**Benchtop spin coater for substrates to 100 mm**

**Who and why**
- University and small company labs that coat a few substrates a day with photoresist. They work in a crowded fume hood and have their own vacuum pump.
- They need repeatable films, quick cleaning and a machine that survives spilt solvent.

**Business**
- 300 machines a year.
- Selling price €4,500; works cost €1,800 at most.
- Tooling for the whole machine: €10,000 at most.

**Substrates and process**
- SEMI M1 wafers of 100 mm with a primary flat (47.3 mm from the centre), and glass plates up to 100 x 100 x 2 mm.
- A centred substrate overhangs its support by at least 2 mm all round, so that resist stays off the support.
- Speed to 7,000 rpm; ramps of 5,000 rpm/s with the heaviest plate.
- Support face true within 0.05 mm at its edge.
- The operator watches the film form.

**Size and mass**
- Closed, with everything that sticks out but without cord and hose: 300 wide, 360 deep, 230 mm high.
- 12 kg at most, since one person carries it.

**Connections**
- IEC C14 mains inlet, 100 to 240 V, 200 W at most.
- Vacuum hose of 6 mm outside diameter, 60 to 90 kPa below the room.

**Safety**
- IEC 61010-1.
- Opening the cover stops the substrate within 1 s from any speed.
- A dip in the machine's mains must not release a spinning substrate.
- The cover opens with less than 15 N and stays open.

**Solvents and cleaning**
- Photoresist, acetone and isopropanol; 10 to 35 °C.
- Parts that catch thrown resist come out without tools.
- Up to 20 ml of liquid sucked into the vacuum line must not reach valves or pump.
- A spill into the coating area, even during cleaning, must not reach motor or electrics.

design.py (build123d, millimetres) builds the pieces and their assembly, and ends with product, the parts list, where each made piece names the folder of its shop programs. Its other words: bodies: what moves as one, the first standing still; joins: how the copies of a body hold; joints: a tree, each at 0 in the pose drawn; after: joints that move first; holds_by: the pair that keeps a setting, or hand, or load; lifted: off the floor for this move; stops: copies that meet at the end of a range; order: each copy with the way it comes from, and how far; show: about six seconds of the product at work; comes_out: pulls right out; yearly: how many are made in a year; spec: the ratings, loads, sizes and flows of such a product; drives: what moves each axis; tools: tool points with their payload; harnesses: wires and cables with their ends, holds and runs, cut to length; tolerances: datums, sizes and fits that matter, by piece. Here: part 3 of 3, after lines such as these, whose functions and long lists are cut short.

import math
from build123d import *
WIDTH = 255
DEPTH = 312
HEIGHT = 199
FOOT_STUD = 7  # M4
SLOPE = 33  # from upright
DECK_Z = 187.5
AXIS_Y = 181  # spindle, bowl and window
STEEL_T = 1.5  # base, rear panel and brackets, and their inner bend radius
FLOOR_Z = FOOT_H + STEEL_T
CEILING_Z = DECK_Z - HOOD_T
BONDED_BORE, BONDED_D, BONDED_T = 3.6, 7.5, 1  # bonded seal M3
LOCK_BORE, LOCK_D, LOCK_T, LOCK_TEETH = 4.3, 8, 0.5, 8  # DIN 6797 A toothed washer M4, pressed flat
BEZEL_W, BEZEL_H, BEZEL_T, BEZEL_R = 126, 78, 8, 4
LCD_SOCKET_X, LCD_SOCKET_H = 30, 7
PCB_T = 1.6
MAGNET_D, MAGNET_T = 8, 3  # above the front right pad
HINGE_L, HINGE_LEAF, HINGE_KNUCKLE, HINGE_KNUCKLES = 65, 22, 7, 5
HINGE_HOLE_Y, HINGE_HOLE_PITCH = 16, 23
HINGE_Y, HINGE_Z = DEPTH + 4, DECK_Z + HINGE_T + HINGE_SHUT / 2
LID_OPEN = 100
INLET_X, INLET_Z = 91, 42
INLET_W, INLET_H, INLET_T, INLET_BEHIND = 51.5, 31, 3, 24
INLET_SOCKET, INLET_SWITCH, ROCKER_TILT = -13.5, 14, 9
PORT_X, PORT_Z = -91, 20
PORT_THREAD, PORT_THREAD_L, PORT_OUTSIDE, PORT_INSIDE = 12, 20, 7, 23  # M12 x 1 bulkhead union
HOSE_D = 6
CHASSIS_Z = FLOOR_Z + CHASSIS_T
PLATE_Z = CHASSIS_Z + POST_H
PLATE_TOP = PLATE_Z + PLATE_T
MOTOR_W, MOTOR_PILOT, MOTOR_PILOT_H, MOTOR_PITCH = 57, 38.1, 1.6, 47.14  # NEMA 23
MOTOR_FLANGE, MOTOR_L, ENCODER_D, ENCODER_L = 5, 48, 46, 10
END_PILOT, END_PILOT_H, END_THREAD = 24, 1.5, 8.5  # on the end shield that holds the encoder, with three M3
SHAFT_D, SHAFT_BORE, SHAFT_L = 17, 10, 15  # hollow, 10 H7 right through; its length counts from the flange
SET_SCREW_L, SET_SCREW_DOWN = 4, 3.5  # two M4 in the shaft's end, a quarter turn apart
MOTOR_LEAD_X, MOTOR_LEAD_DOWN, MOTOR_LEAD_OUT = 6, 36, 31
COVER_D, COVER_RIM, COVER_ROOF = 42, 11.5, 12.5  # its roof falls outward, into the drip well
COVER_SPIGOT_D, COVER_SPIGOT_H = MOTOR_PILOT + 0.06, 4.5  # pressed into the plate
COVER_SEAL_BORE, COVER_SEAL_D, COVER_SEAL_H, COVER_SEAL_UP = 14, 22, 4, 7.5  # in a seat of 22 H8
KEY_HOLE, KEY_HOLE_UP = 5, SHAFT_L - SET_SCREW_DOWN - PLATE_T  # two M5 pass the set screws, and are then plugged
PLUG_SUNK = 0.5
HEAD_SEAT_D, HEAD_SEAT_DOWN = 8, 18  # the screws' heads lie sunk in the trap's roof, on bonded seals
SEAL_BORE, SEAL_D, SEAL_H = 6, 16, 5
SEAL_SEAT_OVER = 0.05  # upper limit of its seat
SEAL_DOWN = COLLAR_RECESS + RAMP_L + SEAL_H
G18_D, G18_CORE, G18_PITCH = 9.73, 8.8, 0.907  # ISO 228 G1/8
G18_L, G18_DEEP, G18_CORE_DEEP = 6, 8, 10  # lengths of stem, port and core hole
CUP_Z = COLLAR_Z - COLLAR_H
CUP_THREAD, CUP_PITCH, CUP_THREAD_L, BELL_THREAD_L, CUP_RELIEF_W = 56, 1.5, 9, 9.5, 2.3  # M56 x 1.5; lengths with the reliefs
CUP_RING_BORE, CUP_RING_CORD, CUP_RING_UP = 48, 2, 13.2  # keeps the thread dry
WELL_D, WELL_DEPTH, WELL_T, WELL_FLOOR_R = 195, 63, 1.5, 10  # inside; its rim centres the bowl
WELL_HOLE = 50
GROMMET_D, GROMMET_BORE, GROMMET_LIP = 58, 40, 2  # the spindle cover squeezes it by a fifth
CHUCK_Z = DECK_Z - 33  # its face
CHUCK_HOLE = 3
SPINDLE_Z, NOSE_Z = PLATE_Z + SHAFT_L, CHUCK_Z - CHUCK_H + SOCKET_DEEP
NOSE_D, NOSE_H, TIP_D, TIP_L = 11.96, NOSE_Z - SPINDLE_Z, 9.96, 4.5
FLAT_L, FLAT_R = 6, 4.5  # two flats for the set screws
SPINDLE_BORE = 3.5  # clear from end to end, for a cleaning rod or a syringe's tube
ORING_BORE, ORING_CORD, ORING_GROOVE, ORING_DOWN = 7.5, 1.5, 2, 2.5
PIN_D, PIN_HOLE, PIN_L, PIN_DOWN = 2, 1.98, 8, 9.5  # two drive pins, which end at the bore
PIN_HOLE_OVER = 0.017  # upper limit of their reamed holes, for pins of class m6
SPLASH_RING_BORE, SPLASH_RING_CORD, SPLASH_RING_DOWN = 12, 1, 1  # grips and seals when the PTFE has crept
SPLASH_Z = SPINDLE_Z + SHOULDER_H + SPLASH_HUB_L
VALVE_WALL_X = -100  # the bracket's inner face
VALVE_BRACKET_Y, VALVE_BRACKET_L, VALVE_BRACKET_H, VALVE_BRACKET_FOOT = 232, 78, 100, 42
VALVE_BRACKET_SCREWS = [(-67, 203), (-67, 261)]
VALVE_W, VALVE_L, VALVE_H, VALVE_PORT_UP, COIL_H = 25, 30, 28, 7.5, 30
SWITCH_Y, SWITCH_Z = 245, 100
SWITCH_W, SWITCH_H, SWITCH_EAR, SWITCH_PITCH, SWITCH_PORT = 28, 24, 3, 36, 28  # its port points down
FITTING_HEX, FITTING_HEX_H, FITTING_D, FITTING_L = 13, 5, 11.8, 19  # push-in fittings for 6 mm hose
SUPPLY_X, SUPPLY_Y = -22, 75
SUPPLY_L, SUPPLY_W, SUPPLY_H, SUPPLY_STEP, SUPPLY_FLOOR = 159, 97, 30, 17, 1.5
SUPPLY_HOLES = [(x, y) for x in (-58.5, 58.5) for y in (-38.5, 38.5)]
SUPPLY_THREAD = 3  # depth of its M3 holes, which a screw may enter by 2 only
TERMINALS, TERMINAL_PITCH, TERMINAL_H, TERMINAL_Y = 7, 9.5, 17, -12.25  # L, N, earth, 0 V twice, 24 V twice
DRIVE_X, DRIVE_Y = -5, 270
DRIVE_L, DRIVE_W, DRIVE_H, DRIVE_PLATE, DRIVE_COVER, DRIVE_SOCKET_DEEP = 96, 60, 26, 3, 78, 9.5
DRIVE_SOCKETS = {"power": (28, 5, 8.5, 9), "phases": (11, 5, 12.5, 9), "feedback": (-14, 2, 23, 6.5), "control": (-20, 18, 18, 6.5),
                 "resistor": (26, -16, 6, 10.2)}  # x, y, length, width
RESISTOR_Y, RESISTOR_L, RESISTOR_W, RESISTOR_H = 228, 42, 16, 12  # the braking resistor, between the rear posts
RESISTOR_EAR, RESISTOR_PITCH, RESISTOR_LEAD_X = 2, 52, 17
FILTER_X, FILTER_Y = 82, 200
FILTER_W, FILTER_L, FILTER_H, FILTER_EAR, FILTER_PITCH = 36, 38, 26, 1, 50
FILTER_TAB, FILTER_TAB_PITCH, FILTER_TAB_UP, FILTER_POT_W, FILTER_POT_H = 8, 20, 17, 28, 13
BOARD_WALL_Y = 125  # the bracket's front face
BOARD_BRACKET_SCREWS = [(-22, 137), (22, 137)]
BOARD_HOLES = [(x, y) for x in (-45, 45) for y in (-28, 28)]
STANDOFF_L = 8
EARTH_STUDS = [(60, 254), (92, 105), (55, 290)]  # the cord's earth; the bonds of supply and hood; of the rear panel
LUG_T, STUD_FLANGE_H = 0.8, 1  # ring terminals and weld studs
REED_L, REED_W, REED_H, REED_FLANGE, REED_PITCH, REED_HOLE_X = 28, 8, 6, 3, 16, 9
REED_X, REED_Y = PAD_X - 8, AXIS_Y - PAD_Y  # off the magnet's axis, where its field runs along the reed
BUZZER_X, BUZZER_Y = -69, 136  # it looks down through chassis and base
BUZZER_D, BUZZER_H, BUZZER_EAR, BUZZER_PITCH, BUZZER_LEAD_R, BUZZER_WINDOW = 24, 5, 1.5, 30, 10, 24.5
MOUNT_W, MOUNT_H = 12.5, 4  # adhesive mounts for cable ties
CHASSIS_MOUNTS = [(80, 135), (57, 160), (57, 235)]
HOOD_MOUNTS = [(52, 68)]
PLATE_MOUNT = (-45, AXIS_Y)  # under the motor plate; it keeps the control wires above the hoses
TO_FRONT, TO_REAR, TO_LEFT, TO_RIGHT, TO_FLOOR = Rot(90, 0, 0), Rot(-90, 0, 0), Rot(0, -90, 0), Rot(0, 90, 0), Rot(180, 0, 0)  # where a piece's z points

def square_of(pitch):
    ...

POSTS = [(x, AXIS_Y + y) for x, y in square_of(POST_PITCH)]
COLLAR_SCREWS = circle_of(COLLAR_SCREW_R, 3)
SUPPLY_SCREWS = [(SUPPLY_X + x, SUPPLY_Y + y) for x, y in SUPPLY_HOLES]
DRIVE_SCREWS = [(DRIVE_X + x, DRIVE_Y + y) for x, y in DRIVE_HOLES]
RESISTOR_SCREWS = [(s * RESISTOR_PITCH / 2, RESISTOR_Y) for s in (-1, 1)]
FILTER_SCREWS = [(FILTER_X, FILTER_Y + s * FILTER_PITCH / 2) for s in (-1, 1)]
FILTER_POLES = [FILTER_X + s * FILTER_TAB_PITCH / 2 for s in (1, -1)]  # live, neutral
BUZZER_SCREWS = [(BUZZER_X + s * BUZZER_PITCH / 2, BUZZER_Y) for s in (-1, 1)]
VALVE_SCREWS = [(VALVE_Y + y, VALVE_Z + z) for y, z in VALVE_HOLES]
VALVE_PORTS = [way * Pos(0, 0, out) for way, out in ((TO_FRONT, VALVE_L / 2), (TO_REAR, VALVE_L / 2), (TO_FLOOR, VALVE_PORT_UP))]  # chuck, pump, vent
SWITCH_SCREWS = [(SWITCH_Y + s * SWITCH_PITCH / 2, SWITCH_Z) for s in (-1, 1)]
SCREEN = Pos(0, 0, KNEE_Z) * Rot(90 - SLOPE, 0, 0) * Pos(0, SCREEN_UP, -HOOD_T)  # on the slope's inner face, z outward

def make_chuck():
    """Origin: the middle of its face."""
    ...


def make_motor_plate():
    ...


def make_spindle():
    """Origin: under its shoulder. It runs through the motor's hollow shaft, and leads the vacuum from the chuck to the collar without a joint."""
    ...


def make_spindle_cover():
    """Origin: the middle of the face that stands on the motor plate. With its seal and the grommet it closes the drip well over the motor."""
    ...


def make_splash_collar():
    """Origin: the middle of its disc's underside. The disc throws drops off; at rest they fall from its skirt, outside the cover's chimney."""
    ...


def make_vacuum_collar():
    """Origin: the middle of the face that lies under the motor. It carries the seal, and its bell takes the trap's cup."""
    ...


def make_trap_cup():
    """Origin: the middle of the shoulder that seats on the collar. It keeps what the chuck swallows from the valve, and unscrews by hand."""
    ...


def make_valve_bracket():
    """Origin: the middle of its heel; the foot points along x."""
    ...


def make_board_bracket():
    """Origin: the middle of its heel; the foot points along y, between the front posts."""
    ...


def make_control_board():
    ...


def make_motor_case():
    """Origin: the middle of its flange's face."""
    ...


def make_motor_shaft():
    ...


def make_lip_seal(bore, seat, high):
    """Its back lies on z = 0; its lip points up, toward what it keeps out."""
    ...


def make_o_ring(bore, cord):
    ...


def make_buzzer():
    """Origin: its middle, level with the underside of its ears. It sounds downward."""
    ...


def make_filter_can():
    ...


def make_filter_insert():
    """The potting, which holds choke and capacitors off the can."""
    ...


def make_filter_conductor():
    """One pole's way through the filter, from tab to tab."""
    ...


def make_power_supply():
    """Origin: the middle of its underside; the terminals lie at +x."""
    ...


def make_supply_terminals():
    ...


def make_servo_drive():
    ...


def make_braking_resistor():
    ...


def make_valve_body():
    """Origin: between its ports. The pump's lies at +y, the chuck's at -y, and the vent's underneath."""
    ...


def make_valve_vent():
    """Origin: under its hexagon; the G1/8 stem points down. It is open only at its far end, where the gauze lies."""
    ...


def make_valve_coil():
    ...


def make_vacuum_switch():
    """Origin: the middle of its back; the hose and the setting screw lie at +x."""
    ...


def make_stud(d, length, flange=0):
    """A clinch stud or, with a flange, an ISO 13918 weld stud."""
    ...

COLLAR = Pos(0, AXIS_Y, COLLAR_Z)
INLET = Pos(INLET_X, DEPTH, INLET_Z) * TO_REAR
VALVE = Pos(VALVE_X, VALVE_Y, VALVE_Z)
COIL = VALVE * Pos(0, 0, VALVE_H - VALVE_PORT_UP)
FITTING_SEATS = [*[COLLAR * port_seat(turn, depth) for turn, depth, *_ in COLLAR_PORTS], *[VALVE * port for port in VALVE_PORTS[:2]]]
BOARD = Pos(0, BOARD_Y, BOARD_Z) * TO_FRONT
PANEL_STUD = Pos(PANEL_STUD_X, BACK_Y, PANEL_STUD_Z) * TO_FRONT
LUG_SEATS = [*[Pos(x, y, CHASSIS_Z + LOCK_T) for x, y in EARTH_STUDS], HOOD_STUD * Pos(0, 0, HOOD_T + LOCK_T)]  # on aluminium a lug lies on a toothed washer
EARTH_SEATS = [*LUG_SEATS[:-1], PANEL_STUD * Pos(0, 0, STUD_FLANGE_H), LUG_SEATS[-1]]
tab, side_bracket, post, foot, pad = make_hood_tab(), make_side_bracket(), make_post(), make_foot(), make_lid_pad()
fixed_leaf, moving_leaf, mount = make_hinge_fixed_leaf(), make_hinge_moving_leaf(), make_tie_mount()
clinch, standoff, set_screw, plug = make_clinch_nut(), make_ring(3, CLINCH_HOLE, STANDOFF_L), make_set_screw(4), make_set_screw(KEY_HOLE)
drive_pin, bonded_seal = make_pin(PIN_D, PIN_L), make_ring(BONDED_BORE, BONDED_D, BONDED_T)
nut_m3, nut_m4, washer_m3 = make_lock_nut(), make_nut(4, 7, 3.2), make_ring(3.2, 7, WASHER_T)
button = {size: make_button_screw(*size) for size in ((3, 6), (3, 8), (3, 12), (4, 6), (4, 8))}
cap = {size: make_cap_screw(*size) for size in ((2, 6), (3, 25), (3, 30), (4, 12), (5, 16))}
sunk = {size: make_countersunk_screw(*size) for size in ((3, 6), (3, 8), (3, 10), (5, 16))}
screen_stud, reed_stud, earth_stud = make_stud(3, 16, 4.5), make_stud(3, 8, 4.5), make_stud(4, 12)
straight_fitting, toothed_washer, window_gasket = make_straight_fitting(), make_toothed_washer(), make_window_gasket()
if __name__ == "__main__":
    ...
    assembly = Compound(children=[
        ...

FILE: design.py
        Pos(0, AXIS_Y, CHUCK_Z) * make_chuck(),  # Chuck-1

        *[Pos(x, y, CHASSIS_Z) * post for x, y in POSTS],  # Post
        *[Pos(x, y, FLOOR_Z) * TO_FLOOR * sunk[5, 16] for x, y in POSTS],  # Post screw
        Pos(0, AXIS_Y, PLATE_Z) * make_motor_plate(),  # Motor plate-1
        *[Pos(x, y, PLATE_TOP) * cap[5, 16] for x, y in POSTS],  # Plate screw
        Pos(0, AXIS_Y, PLATE_Z) * make_motor_case(),  # Motor case-1
        Pos(0, AXIS_Y, PLATE_Z) * make_motor_shaft(),  # Motor shaft-1
        *[Pos(x, AXIS_Y + y, PLATE_Z - MOTOR_FLANGE) * TO_FLOOR * cap[4, 12] for x, y in square_of(MOTOR_PITCH)],  # Motor screw
        Pos(0, AXIS_Y, PLATE_TOP) * make_spindle_cover(),  # Spindle cover-1
        Pos(0, AXIS_Y, PLATE_TOP + COVER_SEAL_UP) * make_lip_seal(COVER_SEAL_BORE, COVER_SEAL_D, COVER_SEAL_H),  # Cover seal-1
        *[Pos(0, AXIS_Y, PLATE_TOP + KEY_HOLE_UP) * way * Pos(0, 0, COVER_D / 2 - PLUG_SUNK) * plug for way in (TO_FRONT, TO_LEFT)],  # Cover plug
        Pos(0, AXIS_Y, SPINDLE_Z) * make_spindle(),  # Spindle-1
        *[Pos(0, AXIS_Y, SPINDLE_Z - SET_SCREW_DOWN) * way * Pos(0, 0, FLAT_R + SET_SCREW_L) * set_screw for way in (TO_FRONT, TO_LEFT)],  # Set screw
        Pos(0, AXIS_Y, SPLASH_Z) * make_splash_collar(),  # Splash collar-1
        Pos(0, AXIS_Y, SPLASH_Z - SPLASH_RING_DOWN) * make_o_ring(SPLASH_RING_BORE, SPLASH_RING_CORD),  # Splash O-ring-1
        *[Pos(0, AXIS_Y, NOSE_Z - PIN_DOWN) * way * Pos(0, 0, SPINDLE_BORE / 2) * drive_pin for way in (TO_RIGHT, TO_LEFT)],  # Drive pin
        Pos(0, AXIS_Y, NOSE_Z - ORING_DOWN) * make_o_ring(ORING_BORE, ORING_CORD),  # O-ring-1
        COLLAR * make_vacuum_collar(),  # Vacuum collar-1
        COLLAR * Pos(0, 0, -SEAL_DOWN) * make_lip_seal(SEAL_BORE, SEAL_D, SEAL_H),  # Lip seal-1
        *[COLLAR * Pos(x, y, -HEAD_SEAT_DOWN) * TO_FLOOR * bonded_seal for x, y in COLLAR_SCREWS],  # Collar washer
        *[COLLAR * Pos(x, y, -HEAD_SEAT_DOWN - BONDED_T) * TO_FLOOR * cap[3, 25] for x, y in COLLAR_SCREWS],  # Collar screw
        Pos(0, AXIS_Y, CUP_Z) * make_trap_cup(),  # Trap cup-1
        Pos(0, AXIS_Y, CUP_Z + CUP_RING_UP) * make_o_ring(CUP_RING_BORE, CUP_RING_CORD),  # Trap O-ring-1

        Pos(VALVE_WALL_X - STEEL_T, VALVE_BRACKET_Y, CHASSIS_Z) * make_valve_bracket(),  # Valve bracket-1
        *[Pos(VALVE_WALL_X - STEEL_T, y, z) * TO_LEFT * clinch for y, z in VALVE_SCREWS + SWITCH_SCREWS],  # Bracket nut
        VALVE * make_valve_body(),  # Valve body-1
        COIL * make_valve_coil(),  # Valve coil-1
        VALVE * VALVE_PORTS[2] * make_valve_vent(),  # Valve vent-1
        *[Pos(VALVE_WALL_X + VALVE_W, y, z) * TO_RIGHT * cap[3, 30] for y, z in VALVE_SCREWS],  # Valve screw
        *[seat * straight_fitting for seat in FITTING_SEATS],  # Straight fitting
        Pos(VALVE_WALL_X, SWITCH_Y, SWITCH_Z) * TO_RIGHT * make_vacuum_switch(),  # Vacuum switch-1
        *[Pos(VALVE_WALL_X + SWITCH_EAR, y, z) * TO_RIGHT * button[3, 8] for y, z in SWITCH_SCREWS],  # Switch screw

        Pos(SUPPLY_X, SUPPLY_Y, CHASSIS_Z) * make_power_supply(),  # Power supply-1
        Pos(SUPPLY_X, SUPPLY_Y, CHASSIS_Z) * make_supply_terminals(),  # Supply terminals-1
        *[Pos(x, y, FLOOR_Z) * TO_FLOOR * sunk[3, 8] for x, y in SUPPLY_SCREWS],  # Supply screw
        Pos(DRIVE_X, DRIVE_Y, CHASSIS_Z) * make_servo_drive(),  # Servo drive-1
        *[Pos(x, y, CHASSIS_Z + DRIVE_PLATE) * button[3, 8] for x, y in DRIVE_SCREWS],  # Drive screw
        Pos(0, RESISTOR_Y, CHASSIS_Z) * make_braking_resistor(),  # Braking resistor-1
        *[Pos(x, y, CHASSIS_Z + RESISTOR_EAR) * button[3, 6] for x, y in RESISTOR_SCREWS],  # Resistor screw
        Pos(FILTER_X, FILTER_Y, CHASSIS_Z) * make_filter_can(),  # Filter can-1
        Pos(FILTER_X, FILTER_Y, CHASSIS_Z) * make_filter_insert(),  # Mains filter-1
        *[Pos(x, FILTER_Y, CHASSIS_Z + FILTER_TAB_UP) * make_filter_conductor() for x in FILTER_POLES],  # Filter conductor
        *[Pos(x, y, CHASSIS_Z + FILTER_EAR) * button[3, 6] for x, y in FILTER_SCREWS],  # Filter screw
        Pos(BUZZER_X, BUZZER_Y, CHASSIS_Z) * make_buzzer(),  # Buzzer-1
        *[Pos(x, y, CHASSIS_Z + BUZZER_EAR) * cap[2, 6] for x, y in BUZZER_SCREWS],  # Buzzer screw
        Pos(0, BOARD_WALL_Y, CHASSIS_Z) * make_board_bracket(),  # Board bracket-1
        *[Pos(x, y, CHASSIS_Z + STEEL_T) * button[4, 6] for x, y in BOARD_BRACKET_SCREWS + VALVE_BRACKET_SCREWS],  # Bracket screw
        *[BOARD * Pos(x, y, -STANDOFF_L) * standoff for x, y in BOARD_HOLES],  # Standoff
        BOARD * make_control_board(),  # Control board-1
        *[BOARD * Pos(x, y, PCB_T) * button[3, 6] for x, y in BOARD_HOLES],  # Board screw
        *[Pos(x, y, FLOOR_Z) * earth_stud for x, y in EARTH_STUDS],  # Earth stud
        PANEL_STUD * make_stud(4, 8, 5.5),  # Panel earth stud-1
        *[seat * Pos(0, 0, -LOCK_T) * toothed_washer for seat in LUG_SEATS],  # Lug washer
        *[seat * Pos(0, 0, LUG_T) * toothed_washer for seat in EARTH_SEATS],  # Earth washer
        *[seat * Pos(0, 0, LUG_T + LOCK_T) * nut_m4 for seat in EARTH_SEATS],  # Earth nut
        *[Pos(x, y, CHASSIS_Z) * mount for x, y in CHASSIS_MOUNTS],  # Tie mount
        *[Pos(x, y, CEILING_Z) * TO_FLOOR * Rot(0, 0, 90) * mount for x, y in HOOD_MOUNTS],  # Tie mount
        Pos(*PLATE_MOUNT, PLATE_Z) * TO_FLOOR * mount,  # Tie mount-5
    ])


# ================================================================ product
WHITE, BLUE = "#f5f5f5 paint", "#9cc2d6 paint"
ABOVE, BELOW, FRONT, REAR, LEFT, RIGHT = [0, 0, 1], [0, 0, -1], [0, -1, 0], [0, 1, 0], [-1, 0, 0], [1, 0, 0]
INSIDE_SLOPE = [0, math.cos(math.radians(SLOPE)), -math.sin(math.radians(SLOPE))]

# Chuck, spindle, rotor and wafer have 1.4e-4 kg m2: a ramp of 9,999 rpm/s takes 0.15 N m.
# The supply's 150 W keep that ramp up to about 7,000 rpm; above it the drive's current limit eases the ramp.
# The motor's two bearings alone carry the spindle: 6 N of thrust in a run, and 50 N at rest while the chuck is pushed home.
# The collar's seal drags 0.0025 N m and the cover's 0.004: 2 and 3.4 W at top speed. In a usual run the cover's warms spindle and chuck by 0.3 K.
# There is no holding brake. An opened lid makes the drive brake at peak torque into its resistor: from top speed
# a wafer stands in 0.4 s, and the glass plate (2.1e-4 kg m2 in all, 73 J) in 0.6 s. Only then is the drive switched off.
# At 60 kPa of vacuum, where the vacuum switch is set, the grooved face holds the wafer with 330 N, and with 1.8 N m against turning.
# The hinges' friction, 1.4 N m, holds the lid from 40 degrees up; below that its weight, 1.8 N m when level, draws it onto its pads.
RPM, RATED_NM, PEAK_NM = 8000, 0.12, 0.3
CHUCK_LIFT, BOWL_LIFT, CUP_TURNS = 120, 70, 11

MOTOR = "hollow-shaft brushless servo motor NEMA 23, shaft 17 with bore 10, 24 V 100 W, 8000 rpm, 0.12 N m, two ball bearings 6903, Hall sensors and encoder"
HINGE = "torque hinge 65 x 44, stainless, five knuckles, 0.7 N m, stops at 100 degrees"
MAINS = "C14 mains inlet with fuse T2A and two-pole rocker switch, 250 V, screwed"
FILTER = "mains filter 250 V 3 A, 6.3 mm tab terminals, earthed by its can"
SUPPLY = "enclosed power supply, 100 to 240 V in, 24 V 150 W out, 6.5 A, screw terminals"
DISPLAY = "serial touch display 4.3 inch, 480 x 272, 5 V 1.2 W"
LOCK_WASHER = "toothed lock washer M4, DIN 6797 A, 4.3 x 8 x 0.5"
SOLENOID = "direct-acting 3/2 solenoid valve for vacuum, normally open, isolating diaphragm of EPDM, G1/8, orifice 3, 24 V 4 W, 100% duty"


def copies(name, last, first=1):
    return [f"{name}-{k}" for k in range(first, last + 1)]


def made(name, material, finish):
    return {name: {"folder": name.lower().replace(" ", "_"), "material": material, "finish": finish}}


def unit(bought, material, finish, grams, **more):
    return {"bought": bought, "material": material, "finish": finish, "grams": grams, **more}


def standard(bought, *names):
    return {name: {"bought": bought, "finish": "stainless steel"} for name in names}


def thread(male, d, pitch, start, end):
    return {"male": male, "d": d, "pitch": pitch, "from": list(start), "to": list(end)}


def weld_stud(d, pitch, length, grams):
    return unit(f"weld stud M{d} x {length}, ISO 13918 PT, AlMg3", "aluminium 5052-H32", "aluminium", grams, threads=[thread(True, d, pitch, (0, 0, 2), (0, 0, length))])

def put(what, way=None, travel=30, **more):
    return {"put": [what] if isinstance(what, str) else what, **({"from": way, "travel": travel} if way else {}), **more}


def group(name, *steps):
    return {"group": name, "steps": list(steps)}


CHASSIS_TIES = copies("Tie mount", len(CHASSIS_MOUNTS))
HOOD_TIES = copies("Tie mount", len(CHASSIS_MOUNTS + HOOD_MOUNTS), len(CHASSIS_MOUNTS) + 1)
PLATE_TIE = "Tie mount-5"
LID_BODY = ["Lid-1", "Window guard-1", *copies("Window gasket", 2), "Window-1", "Window ring-1", *copies("Ring screw", 4), "Lid magnet-1",
            *copies("Lid pad", 4), *copies("Hinge moving leaf", 2), *copies("Lid hinge screw", 6)]


# Supplies and loads:
#   100 to 240 V, 2 A: inlet, fuse, two-pole switch, filter, power supply (Switch links, Filter feed, Supply feed).
#   Earth: inlet to the first chassis stud (Cord earth); second stud to power supply and hood (Bonds); third to the rear panel (Panel bond).
#   Base and hatch are earthed by four screws each, through their toothed washers. All earth studs are steel; their nuts take 1.2 N m.
#   24 V, 5 A: power supply to servo drive (Drive power), which feeds the motor (Phases) and reads it (Feedback).
#   27 V, 10 A for under a second of each run, which heats like a steady 1 A: the drive's clamp to the braking resistor (Resistor).
#   24 V, 0.5 A: power supply to control board J1 (Board power).
#   J2 commands the drive, J3 switches the valve's 0.17 A, J4 reads the vacuum switch, J8 sounds the buzzer (Control).
#   J5 takes the reed switch, through which alone the drive's BRAKE is released (Interlock). J6 gives the screen 5 V, 0.24 A and data (Screen).
#   The hood's three leads (Screen, Interlock and its bond) are long enough to be undone while it is held 110 up.
#   Vacuum: the trap's roof to the valve (Chuck hose), valve to rear port (Pump hose). Swallowed resist and rinsing acetone stay in the trap's cup.
#   Both hoses fall all the way, so an overfilled trap runs out of the case: to the pump's catch bottle, or by the valve's vent under the base.
#   The vacuum switch has a port of its own on the collar, and a hose that rises all the way (Sensing hose).
#   The hoses are of soft polyethylene, which bears acetone and bends to a radius of 15.
def spot(place, x=0, y=0, z=0):
    return list((place * Pos(x, y, z)).position)


def end(on, by, at, out, **more):
    return {"on": on, "by": by, "at": list(at), "out": out, **more}


def pair(on, by, first, second, out, **more):
    return end(on, by, [(a + b) / 2 for a, b in zip(first, second)], out, pins={"1": first, "2": second}, **more)


def lug(stud, k, out):
    seat = EARTH_SEATS[k - 1]
    return end(stud, "ring M4", spot(seat), out, row=list(seat.z_axis.direction))


def inlet_tabs(x, apart):
    return pair("Mains inlet-1", "spade 4.8", *[spot(INLET, x, s * apart / 2, -INLET_BEHIND - 1) for s in (-1, 1)], FRONT)


def filter_tabs(side):
    tabs = [[x, FILTER_Y + side * (FILTER_L / 2 + 1), CHASSIS_Z + FILTER_TAB_UP] for x in FILTER_POLES]
    return pair("Mains filter-1", "spade 6.3", *tabs, [0, side, 0])


def terminal(k):
    return [SUPPLY_X + (SUPPLY_L - SUPPLY_STEP) / 2, SUPPLY_Y + TERMINAL_Y + (k - TERMINALS // 2) * TERMINAL_PITCH, CHASSIS_Z + TERMINAL_H]


def terminals(first, second):
    return pair("Supply terminals-1", "fork M3.5", terminal(first), terminal(second), RIGHT, row=ABOVE)


def drive_plug(name, by):
    x, y = DRIVE_SOCKETS[name][:2]
    return end("Servo drive-1", by, (DRIVE_X + x, DRIVE_Y + y, CHASSIS_Z + DRIVE_H), ABOVE, row=RIGHT)


def motor_lead(side):
    return end("Motor case-1", "lead", (side * MOTOR_LEAD_X, AXIS_Y + MOTOR_LEAD_OUT, PLATE_Z - MOTOR_LEAD_DOWN), REAR)


def board_plug(ref, **more):
    return {"board": "Control board-1", "ref": ref, **more}


def chassis_tie(k, bundle):
    return {"tie": CHASSIS_TIES[k], "at": [*CHASSIS_MOUNTS[k], CHASSIS_Z + MOUNT_H + bundle / 2], "along": REAR}


def two_wires(plus, minus, first, second, amps):
    return [[plus, "a.1", "b.1", first, amps], [minus, "a.2", "b.2", second, amps]]


def mains_wires(stage):
    return two_wires(f"L{stage}", f"N{stage}", "0.75 mm2 brown", "0.75 mm2 blue", 2)


def fitting_end(k):
    seat = FITTING_SEATS[k - 1]
    return end(f"Straight fitting-{k}", "fitting", spot(seat, z=FITTING_L), list(seat.z_axis.direction))


def hose(name, after, a, b, *way):
    return {"name": name, "after": after, "ends": {"a": a, "b": b}, "runs": [["a", *way, "b"]], "cables": [{"kind": "PE hose 6x4", "d": HOSE_D, "from": "a", "to": "b"}]}


EARTH_WIRE = "0.75 mm2 green-yellow"
DRIVE_LINES = {"GND": "black", "ENABLE": "orange", "SPEED": "yellow", "TACHO": "white", "ALARM": "violet", "BRAKE": "grey"}
FEEDBACK_LINES = {"SENSOR_5V": "red", "SENSOR_0V": "black", "HALL_U": "yellow", "HALL_V": "green", "HALL_W": "blue", "TRACK_A": "white", "TRACK_B": "grey", "INDEX": "brown"}
HARNESSES = [
    {"name": "Switch links", "after": "@rear", "ends": {"a": inlet_tabs(INLET_SOCKET - 2, 14), "b": inlet_tabs(INLET_SWITCH - 3.5, 8)},
     "runs": [["a", 40, "b"]], "wires": mains_wires("")},
    {"name": "Filter feed", "after": "@rear", "ends": {"a": inlet_tabs(INLET_SWITCH + 3.5, 8), "b": filter_tabs(1)},
     "runs": [["a", 58, "b"]], "wires": mains_wires("_SWITCHED")},
    {"name": "Supply feed", "after": "@rear", "ends": {"a": filter_tabs(-1), "b": terminals(0, 1)},
     "holds": {"t": chassis_tie(0, 4.4)}, "runs": [["a", 37, "t", 125, [92, 65, 24], "b"]], "wires": mains_wires("_FILTERED")},
    {"name": "Cord earth", "after": "@rear",
     "ends": {"a": end("Mains inlet-1", "spade 4.8", spot(INLET, INLET_SOCKET + 2, 0, -INLET_BEHIND - 1), FRONT),
              "b": lug("Earth stud-1", 1, RIGHT)},
     "runs": [["a", 50, "b"]], "wires": [["PE", "a.1", "b.1", EARTH_WIRE]]},
    {"name": "Panel bond", "after": "@rear",
     "ends": {"a": lug("Panel earth stud-1", 4, BELOW),
              "b": lug("Earth stud-3", 3, FRONT)},
     "runs": [["a", 80, "b"]], "wires": [["PE", "a.1", "b.1", EARTH_WIRE]]},
    {"name": "Bonds", "after": "@rear",
     "ends": {"stud": lug("Earth stud-2", 2, FRONT),
              "supply": end("Supply terminals-1", "fork M3.5", terminal(2), RIGHT, row=ABOVE),
              "hood": lug("Hood earth stud-1", 5, FRONT)},
     "runs": [["stud", 65, "supply"], ["stud", 230, [98, 40, 28], [76, 24, 65], [94, 52, 106], "hood"]],
     "wires": [["PE", "stud.1", "supply.1", EARTH_WIRE], ["PE", "stud.1", "hood.1", EARTH_WIRE]]},
    {"name": "Drive power", "after": "@rear",
     "ends": {"a": terminals(6, 4), "b": drive_plug("power", "JST VH 2")},
     "holds": {"t1": chassis_tie(1, 4.4), "t2": chassis_tie(2, 4.4)}, "runs": [["a", 95, [72, 120, 26], "t1", 77, "t2", 85, [42, 262, 60], "b"]],
     "wires": two_wires("+24V", "GND", "AWG18 red", "AWG18 black", 5)},
    {"name": "Board power", "after": "@rear", "ends": {"a": terminals(5, 3), "b": board_plug("J1")},
     "runs": [["a", 75, [68, 78, 62], "b"]], "wires": two_wires("+24V", "GND", "AWG20 red", "AWG20 black", 0.5)},
    {"name": "Phases", "after": "@rear", "ends": {"a": motor_lead(1), "b": drive_plug("phases", "JST VH 3")},
     "runs": [{"via": ["a", 80, [6, 248, 74], "b"], "cover": "sleeve"}],
     "wires": [[net, f"a.{k}", f"b.{k}", f"AWG18 {colour}", 5] for k, (net, colour) in enumerate((("U", "yellow"), ("V", "red"), ("W", "black")), 1)]},
    {"name": "Feedback", "after": "@rear", "ends": {"a": motor_lead(-1), "b": drive_plug("feedback", "JST XH 8")}, "runs": [["a", 80, [-15, 245, 74], "b"]],
     "wires": [[net, f"a.{k}", f"b.{k}", f"AWG26 {colour}", 0.05] for k, (net, colour) in enumerate(FEEDBACK_LINES.items(), 1)]},
    {"name": "Resistor", "after": "@rear",
     "ends": {"a": end("Braking resistor-1", "lead", (RESISTOR_LEAD_X, RESISTOR_Y, CHASSIS_Z + RESISTOR_H), ABOVE), "b": drive_plug("resistor", "Mini-Fit 2")},
     "runs": [["a", 70, [20, 238, 68], "b"]], "wires": two_wires("BUS", "CLAMP", "AWG18 silicone white", "AWG18 silicone white", 1)},
    {"name": "Control", "after": "@rear",
     "ends": {"j2": board_plug("J2"), "j3": board_plug("J3"), "j4": board_plug("J4"), "j8": board_plug("J8"), "drive": drive_plug("control", "JST XH 6"),
              "valve": end("Valve coil-1", "lead", spot(COIL, (VALVE_W - 3) / 2, 0, COIL_H / 2), RIGHT),
              "buzzer": end("Buzzer-1", "lead", (BUZZER_X, BUZZER_Y + BUZZER_LEAD_R, CHASSIS_Z + BUZZER_EAR), ABOVE),
              "switch": end("Vacuum switch-1", "lead", (VALVE_WALL_X + SWITCH_H, SWITCH_Y, SWITCH_Z), RIGHT)},
     "holds": {"y1": {"at": [-66, 112, 78], "along": REAR}, "t": {"tie": PLATE_TIE, "at": [*PLATE_MOUNT, PLATE_Z - MOUNT_H - 2.5], "along": REAR},
               "y2": {"at": [-56, 210, 92], "along": REAR}},
     "runs": [["j2", 40, "y1"], ["j3", 52, "y1"], ["j4", 44, "y1"], ["j8", 60, "y1"], ["y1", 75, "buzzer"],
              {"via": ["y1", 80, [-61, 140, 88], "t", 35, "y2"], "cover": "braid"},
              ["y2", 45, "valve"], ["y2", 50, "switch"], ["y2", 115, [-46, 268, 78], "drive"]],
     "wires": [*[[net, f"j2.{k}", f"drive.{k}", f"AWG26 {colour}", 0.02] for k, (net, colour) in enumerate(DRIVE_LINES.items(), 1)],
               ["VIN", "j3.1", "valve.1", "AWG24 red", 0.17], ["VALVE", "j3.2", "valve.2", "AWG24 black", 0.17],
               ["+5V", "j8.1", "buzzer.1", "AWG26 red", 0.01], ["BUZZER", "j8.3", "buzzer.2", "AWG26 black", 0.01],
               ["VACUUM", "j4.1", "switch.1", "AWG26 white", 0.01], ["GND", "j4.3", "switch.2", "AWG26 black", 0.01]]},
    {"name": "Screen", "after": "@rear",
     "ends": {"a": board_plug("J6"), "b": end("Screen board-1", "JST XH 4", spot(SCREEN, LCD_SOCKET_X, 0, -BEZEL_T - PCB_T - LCD_SOCKET_H), INSIDE_SLOPE, row=RIGHT)},
     "runs": [["a", 190, [-10, 65, 65], "b"]],
     "wires": [["+5V", "a.1", "b.1", "AWG24 red", 0.24], ["GND", "a.4", "b.4", "AWG24 black", 0.24],
               ["TX>RX", "a.2", "b.3", "AWG24 yellow", 0.01], ["RX>TX", "a.3", "b.2", "AWG24 white", 0.01]]},  # both sockets are 5 V, TX, RX, 0 V
    {"name": "Interlock", "after": "Reed nut-1",
     "ends": {"a": end("Reed switch-1", "lead", (REED_X - REED_L / 2, REED_Y, CEILING_Z - REED_H / 2), LEFT), "b": board_plug("J5")},
     "holds": {"t": {"tie": HOOD_TIES[0], "at": [*HOOD_MOUNTS[0], CEILING_Z - MOUNT_H - 1.2], "along": LEFT}},
     "runs": [["a", 35, "t", 220, [40, 65, 62], "b"]], "wires": two_wires("LID", "GND", "AWG26 white", "AWG26 black", 0.01)},
    hose("Pump hose", "@rear", end("Vacuum port-1", "fitting", (PORT_X, DEPTH - PORT_INSIDE, PORT_Z), FRONT), fitting_end(4), 48),
    hose("Chuck hose", "@works", fitting_end(1), fitting_end(3), 70, [-66, 153, 34.5]),
    hose("Sensing hose", "@works", fitting_end(2),
         end("Vacuum switch-1", "fitting", (VALVE_WALL_X + SWITCH_H / 2, SWITCH_Y, SWITCH_Z - SWITCH_PORT), BELOW), 92, [-70, 226, 42]),
]

product = {
    "name": "Benchtop spin coater",
    "yearly": 300,
    "pieces": {
        **made("Base", "steel DC01", BLUE),
        **made("Base front", "steel DC01", BLUE),
        **made("Hatch", "steel DC01", BLUE),
        **made("Rear panel", "steel DC01", WHITE),
        **made("Chassis", "aluminium 5052-H32", "aluminium"),
        **made("Hood", "aluminium 5052-H32", WHITE),
        **made("Left side", "aluminium 5052-H32", WHITE),
        **made("Right side", "aluminium 5052-H32", WHITE),
        **made("Hinge rail", "aluminium 6063-T6", WHITE),
        **made("Drip well", "aluminium 5052-H32", "aluminium"),  # masked when the hood is painted
        **made("Hood tab", "aluminium 5052-H32", WHITE),
        **made("Earth tab", "aluminium 5052-H32", WHITE),
        **made("Side bracket", "aluminium 5052-H32", WHITE),
        **made("Screen bezel", "acetal (POM)", "white plastic"),
        **made("Screen gasket", "foam", "black foam"),
        **made("Lid", "aluminium 6061-T6", WHITE),
        **made("Window", "borosilicate glass 3.3", "clear"),
        **made("Window guard", "PC", "clear"),
        **made("Window gasket", "foam", "black foam"),  # closed-cell EPDM, which bears acetone
        **made("Window ring", "aluminium 5052-H32", "aluminium"),
        **made("Bowl", "stainless steel 304", "stainless steel"),
        **made("Bowl neck", "stainless steel 304", "stainless steel"),
        **made("Chuck", "aluminium 6061-T6", "dark grey anodised aluminium"),
        **made("Post", "free-cutting steel 11SMnPb30", "zinc steel"),
        **made("Motor plate", "mild steel S235", "zinc steel"),
        **made("Spindle", "stainless steel 420", "stainless steel"),
        **made("Vacuum collar", "aluminium 6061-T6", "aluminium"),
        **made("Trap cup", "PP", "white plastic"),
        **made("Drain pipe", "aluminium 6061-T6", "aluminium"),
        **made("Drain gasket", "foam", "black foam"),  # closed-cell EPDM, which bears acetone
        **made("Spindle cover", "aluminium 6061-T6", "aluminium"),
        **made("Splash collar", "PTFE", "white plastic"),
        **made("Valve bracket", "galvanised steel DX51D", "zinc steel"),
        **made("Board bracket", "galvanised steel DX51D", "zinc steel"),
        **made("Control board", "FR4", "green"),
        "Motor case": unit(MOTOR, "aluminium", "black paint", 470,
                           threads=[thread(False, 3, 0.5, (x, y, -MOTOR_L - ENCODER_L), (x, y, END_THREAD - MOTOR_L - ENCODER_L)) for x, y in COLLAR_SCREWS]),
        "Motor shaft": unit(MOTOR, "steel", "steel", 158,
                            threads=[thread(False, 4, 0.7, *[spot(Pos(0, 0, SHAFT_L - SET_SCREW_DOWN) * way, z=d / 2) for d in (SHAFT_D, SHAFT_BORE)]) for way in (TO_FRONT, TO_LEFT)]),
        "Lip seal": unit(f"rotary shaft seal {SEAL_BORE} x {SEAL_D} x {SEAL_H}, spring-loaded PTFE lip", "PTFE", "dark grey plastic", 2, flexible=True),  # only the lip gives; its case is steel
        "Cover seal": unit(f"rotary shaft seal {COVER_SEAL_BORE} x {COVER_SEAL_D} x {COVER_SEAL_H}, PTFE lip without spring", "PTFE", "dark grey plastic", 2, flexible=True),  # likewise
        "Collar washer": unit(f"bonded seal M3, {BONDED_BORE} x {BONDED_D} x {BONDED_T}, stainless with EPDM lip", "stainless steel 316", "stainless steel", 0.2),
        "Trap O-ring": {"bought": f"ORING {CUP_RING_BORE}x{CUP_RING_CORD}", "material": "rubber EPDM"},  # bears acetone
        "O-ring": {"bought": f"ORING {ORING_BORE}x{ORING_CORD}", "material": "rubber EPDM"},  # bears acetone
        "Splash O-ring": {"bought": f"ORING {SPLASH_RING_BORE}x{SPLASH_RING_CORD}", "material": "rubber EPDM"},  # bears acetone
        "Drive pin": {"bought": f"ISO2338 {PIN_D}x{PIN_L}", "finish": "stainless steel"},
        "Hinge fixed leaf": unit(HINGE, "stainless steel 304", "stainless steel", 27),
        "Hinge moving leaf": unit(HINGE, "stainless steel 304", "stainless steel", 20),
        "Lid pad": unit("self-adhesive rubber bumper 15 x 3", "rubber EPDM", "black rubber", 0.6),
        "Well grommet": unit(f"rubber grommet for a {WELL_HOLE} mm hole, {WELL_HOLE} x {GROMMET_BORE}, {WELL_T} mm panel", "rubber EPDM", "black rubber", 7),
        "Lid magnet": {"bought": f"MAGNET {MAGNET_D}x{MAGNET_T}"},
        "Ring screw": unit("knurled thumb screw M3 x 8, DIN 653, stainless", "stainless steel 304", "stainless steel", 2.6,
                           threads=[thread(True, 3, 0.5, (0, 0, 0), (0, 0, -8))]),
        "Foot": unit("rubber foot 13 x 9 with steel stud M4 x 7", "rubber NR", "#808080 plastic", 3, threads=[thread(True, 4, 0.7, (0, 0, 0), (0, 0, FOOT_STUD))]),
        "Screen glass": unit(DISPLAY, "glass", "#444444 plastic", 60),
        "Screen board": unit(DISPLAY, "FR4", "green plastic", 45),
        "Reed switch": unit("reed switch in a flanged case 28 x 18 x 6, normally open, 24 V 0.5 A, with leads", "pa6", "black plastic", 5),
        "Buzzer": unit("piezo buzzer 24 x 5 with two ears, 4 kHz, 5 V 3 mA, with leads", "ABS", "black plastic", 2),
        "Mains inlet": unit(MAINS, "pa6", "black plastic", 28),
        "Mains rocker": unit(MAINS, "pc", "red plastic", 1.5),
        "Filter can": unit(FILTER, "steel", "nickel", 30),
        "Mains filter": unit(FILTER, "pa6", "black plastic", 25),
        "Filter conductor": unit(FILTER, "copper", "tin", 2.4),
        "Power supply": unit(SUPPLY, "aluminium", "aluminium", 455,
                             threads=[thread(False, 3, 0.5, (x, y, 0), (x, y, SUPPLY_THREAD)) for x, y in SUPPLY_HOLES]),
        "Supply terminals": unit(SUPPLY, "pa6", "black plastic", 25),
        "Servo drive": unit("brushless servo drive 24 V, 6 A, 15 A peak, with braking clamp, 96 x 60 x 26", "aluminium", "black paint", 170),
        "Braking resistor": unit("aluminium-clad wirewound resistor 2.7 ohm, 60 x 16 x 12, 500 J a pulse, with leads", "aluminium", "aluminium", 24),
        "Valve body": unit(SOLENOID, "stainless steel 316", "stainless steel", 120,
                           threads=[thread(False, G18_D, G18_PITCH, spot(port), spot(port, z=-G18_DEEP)) for port in VALVE_PORTS]),
        "Valve vent": unit("breather vent G1/8, 19 long, stainless gauze in its end", "brass", "nickel", 15,
                           threads=[thread(True, G18_D, G18_PITCH, (0, 0, 0), (0, 0, -G18_L))]),
        "Valve coil": unit(SOLENOID, "pa6 over copper", "black plastic", 70),
        "Vacuum switch": unit("adjustable vacuum switch, -20 to -90 kPa, 24 V 0.1 A, push-in port 6 mm, with leads", "pa6", "grey plastic", 30),
        "Straight fitting": unit("push-in pneumatic fitting G1/8, 6 mm tube, straight, EPDM seals", "brass", "nickel", 14,
                                 threads=[thread(True, G18_D, G18_PITCH, (0, 0, 0), (0, 0, -G18_L))]),
        "Vacuum port": unit("push-in bulkhead union M12 x 1, 6 mm tube", "brass", "nickel", 20, threads=[thread(True, PORT_THREAD, 1, (0, 0, 0), (0, 0, -PORT_THREAD_L))]),
        "Port nut": unit("hex lock nut M12x1, 15 across flats, 2.5 high", "brass", "nickel", 1.9, threads=[thread(False, PORT_THREAD, 1, (0, 0, 0), (0, 0, 2.5))]),
        "Tie mount": unit("self-adhesive cable tie mount 12.5 x 12.5", "pa6", "white plastic", 0.3),
        "Screen stud": weld_stud(3, 0.5, 16, 0.3),
        "Reed stud": weld_stud(3, 0.5, 8, 0.2),
        "Panel earth stud": unit("weld stud M4 x 8, ISO 13918 PT, steel", "mild steel S235", "copper plated steel", 0.9, threads=[thread(True, 4, 0.7, (0, 0, 2), (0, 0, 8))]),
        **{name: unit(LOCK_WASHER, "stainless spring steel 301", "stainless steel", 0.1) for name in ("Earth washer", "Lug washer", "Chassis washer", "Hatch washer")},
        **standard("STUD M4x12", "Earth stud", "Hood earth stud"),
        **standard("STANDOFF M3x8", "Standoff"),
        **standard("CLINCH M3", "Base nut", "Inlet nut", "Hood nut", "Bracket nut"),
        **standard("ISO7380 M3x6", "Rear screw", "Board screw", "Filter screw", "Resistor screw"),
        **standard("ISO7380 M3x8", "Switch screw", "Drive screw"),
        **standard("ISO7380 M3x12", "Hood screw"),
        **standard("ISO7380 M4x6", "Chassis screw", "Bracket screw"),
        **standard("ISO7380 M4x8", "Hatch screw"),
        **standard("ISO10642 M3x6", "Lid hinge screw"),
        **standard("ISO10642 M3x8", "Inlet screw", "Supply screw"),
        **standard("ISO10642 M3x10", "Deck hinge screw"),
        **standard("ISO10642 M5x16", "Post screw"),
        **standard("ISO4762 M2x6", "Buzzer screw"),
        **standard("ISO4762 M3x30", "Valve screw"),
        **standard("ISO4762 M3x25", "Collar screw"),
        **standard("ISO4762 M4x12", "Motor screw"),
        **standard("ISO4762 M5x16", "Plate screw"),
        **standard("ISO4026 M4x4", "Set screw"),
        **standard("ISO4026 M5x4", "Cover plug"),
        **standard("ISO10511 M3", "Screen nut", "Reed nut"),
        **standard("ISO4032 M4", "Earth nut"),
        **standard("ISO7089 M3", "Screen washer"),
    },
    "bodies": {
        "frame": ["Base-1"],
        "lid": LID_BODY,
        "spindle": ["Motor shaft-1", "Spindle-1", *copies("Set screw", 2), "Splash collar-1", "Splash O-ring-1", *copies("Drive pin", 2), "O-ring-1"],
        "cup": ["Trap cup-1", "Trap O-ring-1"],
        "chuck": ["Chuck-1"],
        "bowl": ["Bowl-1", "Bowl neck-1"],
        "rocker": ["Mains rocker-1"],
    },
    "joins": [
        ["Base front-1", "Base-1", "weld"],  # TIG, dressed flush
        *[[piece, "Hood-1", "weld"] for piece in ("Left side-1", "Right side-1", "Hinge rail-1")],  # TIG; the corners are dressed flush
        ["Drip well-1", "Hood-1", "weld"],  # TIG from above, all round, dressed flush
        *[[piece, "Hood-1", "weld"] for piece in copies("Hood tab", 2)],  # tabs and brackets: spot welds, in a jig
        *[[piece, "Left side-1", "weld"] for piece in ("Hood tab-3", "Side bracket-1")],
        *[[piece, "Right side-1", "weld"] for piece in ("Hood tab-4", "Side bracket-2", "Earth tab-1")],
        *[[stud, "Hood-1", "weld"] for stud in copies("Screen stud", 4) + copies("Reed stud", 2)],  # capacitor discharge
        ["Panel earth stud-1", "Rear panel-1", "weld"],
        ["Bowl neck-1", "Bowl-1", "weld"],  # TIG, all round
        *[[nut, "Base-1", "press"] for nut in copies("Base nut", 2)],
        *[[nut, "Rear panel-1", "press"] for nut in copies("Inlet nut", 2)],
        *[[nut, "Valve bracket-1", "press"] for nut in copies("Bracket nut", 4)],
        *[[nut, seat, "press"] for nut, seat in zip(copies("Hood nut", 6), copies("Hood tab", 2) + copies("Side bracket", 2) + copies("Hood tab", 4, 3))],
        *[[standoff, "Board bracket-1", "press"] for standoff in copies("Standoff", 4)],
        *[[stud, "Chassis-1", "press"] for stud in copies("Earth stud", 3)],
        ["Hood earth stud-1", "Earth tab-1", "press"],
        ["Lip seal-1", "Vacuum collar-1", "press"],
        ["Cover seal-1", "Spindle cover-1", "press"],
        ["Spindle cover-1", "Motor plate-1", "press"],
        *[[piece, "Spindle-1", "press"] for piece in ("Splash collar-1", *copies("Drive pin", 2))],
        *[[piece, "Lid-1", "glue"] for piece in ["Window guard-1", "Lid magnet-1", *copies("Lid pad", 4)]],  # the guard with an elastic adhesive
        *[[mount, "Chassis-1", "glue"] for mount in CHASSIS_TIES],
        *[[mount, "Hood-1", "glue"] for mount in HOOD_TIES],
        [PLATE_TIE, "Motor plate-1", "glue"],
        ["Drain gasket-1", "Drain pipe-1", "glue"],  # its adhesive back holds it while the hood is off
    ],
    "tolerances": {  # the press fits that alone hold the drive pins, the vacuum's seal and the spindle cover
        "Spindle": {"features": [{"at": [s * (SPINDLE_BORE + NOSE_D) / 4, 0, NOSE_H - PIN_DOWN], "size": [0, PIN_HOLE_OVER]} for s in (-1, 1)]},
        "Vacuum collar": {"features": [{"at": [SEAL_D / 2, 0, SEAL_H / 2 - SEAL_DOWN], "size": [0, SEAL_SEAT_OVER]}]},
        "Spindle cover": {"features": [{"at": [COVER_SPIGOT_D / 2, 0, -COVER_SPIGOT_H / 2], "size": "js8"}]},
    },
    "joints": [
        {"name": "spin", "type": "hinge", "on": "frame", "moves": "spindle", "at": [0, AXIS_Y, PLATE_Z], "axis": ABOVE},
        {"name": "lid", "type": "hinge", "on": "frame", "moves": "lid", "at": [0, HINGE_Y, HINGE_Z], "axis": LEFT, "range": [0, LID_OPEN],
         "holds_by": ["Hinge fixed leaf-1", "Hinge moving leaf-1"]},
        {"name": "chuck off", "type": "slide", "on": "spindle", "moves": "chuck", "at": [0, AXIS_Y, NOSE_Z], "axis": ABOVE, "range": [0, CHUCK_LIFT],
         "comes_out": True, "holds_by": "hand", "after": {"lid": LID_OPEN}},  # a hand holds it once it is off; on the nose, O-ring and vacuum do
        {"name": "bowl out", "type": "slide", "on": "frame", "moves": "bowl", "at": [0, AXIS_Y, DECK_Z], "axis": ABOVE, "range": [0, BOWL_LIFT],
         "comes_out": True, "holds_by": "hand", "after": {"lid": LID_OPEN, "chuck off": CHUCK_LIFT}},  # its weight keeps it in the well
        {"name": "cup off", "type": "screw", "on": "frame", "moves": "cup", "at": [0, AXIS_Y, CUP_Z], "axis": BELOW, "pitch": CUP_PITCH,
         "range": [0, 360 * CUP_TURNS], "comes_out": True, "lifted": True, "holds_by": ["Trap O-ring-1", "Vacuum collar-1"]},  # the machine is tipped back for it
        {"name": "mains switch", "type": "hinge", "on": "frame", "moves": "rocker", "at": [INLET_X + INLET_SWITCH, DEPTH + INLET_T - 1, INLET_Z], "axis": RIGHT,
         "range": [0, 2 * ROCKER_TILT], "holds_by": ["Mains inlet-1", "Mains rocker-1"]},
    ],
    "stops": [
        {"joint": "lid", "at": 0, "between": ["Lid pad-1", "Hood-1"]},
        {"joint": "lid", "at": LID_OPEN, "between": ["Hinge moving leaf-1", "Hinge fixed leaf-1"]},
        {"joint": "chuck off", "at": 0, "between": ["Chuck-1", "Spindle-1"]},
        {"joint": "bowl out", "at": 0, "between": ["Bowl-1", "Hood-1"]},
        {"joint": "cup off", "at": 0, "between": ["Trap cup-1", "Vacuum collar-1"]},
    ],
    "drives": [{"joint": "spin", "by": ["Motor case-1", "Motor shaft-1"], "rated": RATED_NM, "peak": PEAK_NM, "speed": RPM * 6, "brake": False}],
    "tools": [{"on": "Chuck-1", "at": [0, AXIS_Y, CHUCK_Z], "payload_kg": 0.05}],  # a glass plate 100 x 100 x 2
    "harnesses": HARNESSES,
    "order": [
        put("Base-1"),
        put("Base front-1", FRONT),
        put(copies("Base nut", 2), FRONT),
        group("works",
              put("Chassis-1"),
              put(copies("Earth stud", 3), BELOW),
              put("Buzzer-1", ABOVE),
              put(copies("Buzzer screw", 2), ABOVE),
              put(["Power supply-1", "Supply terminals-1"], ABOVE),
              put(copies("Supply screw", 4), BELOW),
              put(copies("Post", 4), ABOVE),
              put(copies("Post screw", 4), BELOW),  # with threadlocker
              group("controller",
                    put("Board bracket-1"),
                    put(copies("Standoff", 4), REAR),
                    put("Control board-1", FRONT),
                    put(copies("Board screw", 4), FRONT)),
              put("@controller", ABOVE, 80),
              group("valves",
                    put("Valve bracket-1"),
                    put(copies("Bracket nut", 4), LEFT),
                    group("valve", put(["Valve body-1", "Valve coil-1"]), put("Straight fitting-3", FRONT), put("Straight fitting-4", REAR),
                          put("Valve vent-1", BELOW)),
                    put("@valve", ABOVE, 120),
                    put(copies("Valve screw", 2), RIGHT, 50),
                    put("Vacuum switch-1", RIGHT),
                    put(copies("Switch screw", 2), RIGHT)),
              put("@valves", ABOVE, 120),
              put(copies("Bracket screw", 4), ABOVE),
              put(["Servo drive-1", "Braking resistor-1"], ABOVE),
              put(["Filter can-1", "Mains filter-1", *copies("Filter conductor", 2)], ABOVE),
              put(copies("Drive screw", 4) + copies("Resistor screw", 2) + copies("Filter screw", 2), ABOVE),
              put(CHASSIS_TIES, ABOVE),
              group("spindle unit",  # all its screws go in with threadlocker
                    put("Motor plate-1"),
                    put("Spindle cover-1", ABOVE),
                    put("Cover seal-1", ABOVE),
                    put(PLATE_TIE, BELOW),
                    put(["Motor case-1", "Motor shaft-1"], BELOW),
                    put(copies("Motor screw", 4), BELOW, 70),
                    group("spindle",  # built on the press, so that no force goes through the motor's bearings
                          put("Spindle-1"),
                          group("slinger", put("Splash collar-1"), put("Splash O-ring-1", ABOVE)),
                          put("@slinger", ABOVE),
                          put("Drive pin-1", RIGHT),  # both against a rod in the bore
                          put("Drive pin-2", LEFT),
                          put("O-ring-1", ABOVE)),
                    put("@spindle", ABOVE, 120),
                    put("Set screw-1", FRONT, 60),
                    put("Set screw-2", LEFT, 60),
                    put("Cover plug-1", FRONT, 60),
                    put("Cover plug-2", LEFT, 60),
                    group("collar",
                          put("Vacuum collar-1"),
                          put("Lip seal-1", ABOVE),
                          *[put(f"Straight fitting-{k}", fitting_end(k)["out"]) for k in (1, 2)]),
                    put("@collar", BELOW),
                    put(copies("Collar washer", 3), BELOW),
                    put(copies("Collar screw", 3), BELOW, 50)),
              put("@spindle unit", ABOVE, 130),
              put(copies("Plate screw", 4), ABOVE),  # with threadlocker
              put("Drain pipe-1", ABOVE, 130),  # with threadlocker
              put("Drain gasket-1", ABOVE),
              put(copies("Lug washer", 3), ABOVE)),
        put("@works", ABOVE, 60),
        put(copies("Chassis washer", 4), BELOW),
        put(copies("Chassis screw", 4) + copies("Foot", 4), BELOW),
        put("Hatch-1", BELOW),
        put(copies("Hatch washer", 4), BELOW),
        put(copies("Hatch screw", 4), BELOW),
        group("cup", put("Trap cup-1"), put("Trap O-ring-1", ABOVE)),
        put("@cup", BELOW),
        group("rear",
              put("Rear panel-1"),
              put("Panel earth stud-1", FRONT),
              put(copies("Inlet nut", 2), FRONT),
              put(["Mains inlet-1", "Mains rocker-1"], REAR, 50),
              put(copies("Inlet screw", 2), REAR),
              put("Vacuum port-1", REAR),
              put("Port nut-1", FRONT)),
        put("@rear", REAR, 50),
        put(copies("Rear screw", 2), REAR),
        put(copies("Earth washer", 3), ABOVE),
        put(copies("Earth nut", 3), ABOVE),
        put("Earth washer-4", FRONT),
        put("Earth nut-4", FRONT),
        group("hood",
              put("Hood-1"),
              put(copies("Screen stud", 4), INSIDE_SLOPE),
              put(copies("Reed stud", 2), BELOW),
              put(copies("Hood tab", 2), REAR),
              put("Hinge rail-1", BELOW),
              put("Drip well-1", BELOW),
              group("left wall", put("Left side-1"), put(["Hood tab-3", "Side bracket-1"], RIGHT)),
              put("@left wall", LEFT, 50),
              group("earth point", put("Earth tab-1"), put("Hood earth stud-1", ABOVE, 60)),
              group("right wall", put("Right side-1"), put(["Hood tab-4", "Side bracket-2"], LEFT), put("@earth point", LEFT)),
              put("@right wall", RIGHT, 50),
              put(copies("Hood nut", 4), ABOVE),
              put(copies("Hood nut", 6, 5), FRONT),
              put("Well grommet-1", ABOVE, 80),
              put("Screen bezel-1", INSIDE_SLOPE),
              put("Screen gasket-1", INSIDE_SLOPE),
              put(["Screen glass-1", "Screen board-1"], INSIDE_SLOPE),
              put(copies("Screen washer", 4), INSIDE_SLOPE),
              put(copies("Screen nut", 4), INSIDE_SLOPE),
              put(["Reed switch-1", *HOOD_TIES], BELOW, 180),
              put(copies("Reed nut", 2), BELOW),
              put("Lug washer-4", BELOW),
              put("Earth washer-5", BELOW),
              put("Earth nut-5", BELOW)),
        put("@hood", ABOVE, 200),  # it halts on the way while its bond is screwed on and its two leads are plugged in
        put(copies("Hood screw", 4), BELOW),
        put(copies("Rear screw", 6, 3), REAR),
        group("bowl", put("Bowl-1"), put("Bowl neck-1", ABOVE, 70)),
        put("@bowl", ABOVE, BOWL_LIFT),
        put("Chuck-1", ABOVE, 60),
        group("lid",
              put("Lid-1"),
              put("Lid magnet-1", BELOW),
              put(copies("Lid pad", 4), BELOW),
              put("Window guard-1", BELOW),
              put("Window gasket-1", BELOW),
              put("Window-1", BELOW),
              put("Window gasket-2", BELOW),
              put("Window ring-1", BELOW),
              put(copies("Ring screw", 4), BELOW),
              put(copies("Hinge fixed leaf", 2) + copies("Hinge moving leaf", 2), BELOW),
              put(copies("Lid hinge screw", 6), BELOW, aside=dict.fromkeys(copies("Hinge fixed leaf", 2), [0, 2 * HINGE_HOLE_Y, 0]))),  # the fixed leaves are swung open
        put("@lid", ABOVE),
        put(copies("Deck hinge screw", 6), ABOVE, aside=dict.fromkeys(LID_BODY, [0, 0, DEPTH])),  # the lid is swung open
    ],
    "show": [
        {"move": {"mains switch": 2 * ROCKER_TILT}, "seconds": 0.3},
        {"move": {"lid": LID_OPEN}, "seconds": 1.2},
        {"move": {"chuck off": CHUCK_LIFT / 2}, "seconds": 0.6},
        {"move": {"chuck off": 0}, "seconds": 0.6},
        {"move": {"spin": 200}, "seconds": 0.8},  # turned by hand to centre the substrate; the open lid locks the drive out
        {"move": {"lid": 0}, "seconds": 1},
        {"move": {"spin": 2160}, "seconds": 2, "steady": True},
    ],
    "spec": {
        "size": [WIDTH, HINGE_Y + HINGE_KNUCKLE / 2, HEIGHT],
        "grams": 9500,
        "volts": 230, "watts": 150, "ip": 20, "rpm": RPM, "wafer": 100, "mbar": 200, "range_c": [10, 35],  # watts: the supply's output; the mains give 170 at most
        "loads": [{"joint": "spin", "newton_metres": PEAK_NM},
                  {"on": "Chuck-1", "newtons": 50, "way": BELOW, "at": [0, AXIS_Y, CHUCK_Z]}],  # a hand pushes the chuck home
        "mates": [["Chuck-1", "wafer chuck 100", [0, AXIS_Y, CHUCK_Z], ABOVE]],
        "vacuum": ["Chuck-1", "Spindle-1", "Vacuum collar-1", "Trap cup-1"],
        "wetted": ["Bowl-1", "Bowl neck-1", "Chuck-1", "Window-1", "Window gasket-2", "Window ring-1", "Splash collar-1", "Splash O-ring-1", "Spindle cover-1",
                   "O-ring-1", "Spindle-1", "Trap cup-1", "Drain pipe-1", "Drain gasket-1", "Drip well-1",  # by swallowed resist or a spill
                   "Vacuum collar-1", "Trap O-ring-1", "Lip seal-1", "Cover seal-1", "Valve body-1"],  # by their vapour
        "meets": ["photoresist", "acetone", "isopropanol"],
        # The flow is open while the valve's coil is dead, so a power cut or a reset keeps the substrate held.
        # The coil shuts the pump off and vents the chuck; the board lets it do so only once the drive has stopped and is off.
        "flows": [{"of": "air", "bar": -0.8, "in": [0, AXIS_Y, CHUCK_Z - 2], "out": [PORT_X, DEPTH + PORT_OUTSIDE - 2, PORT_Z], "bore": CHUCK_HOLE}],
    },
}
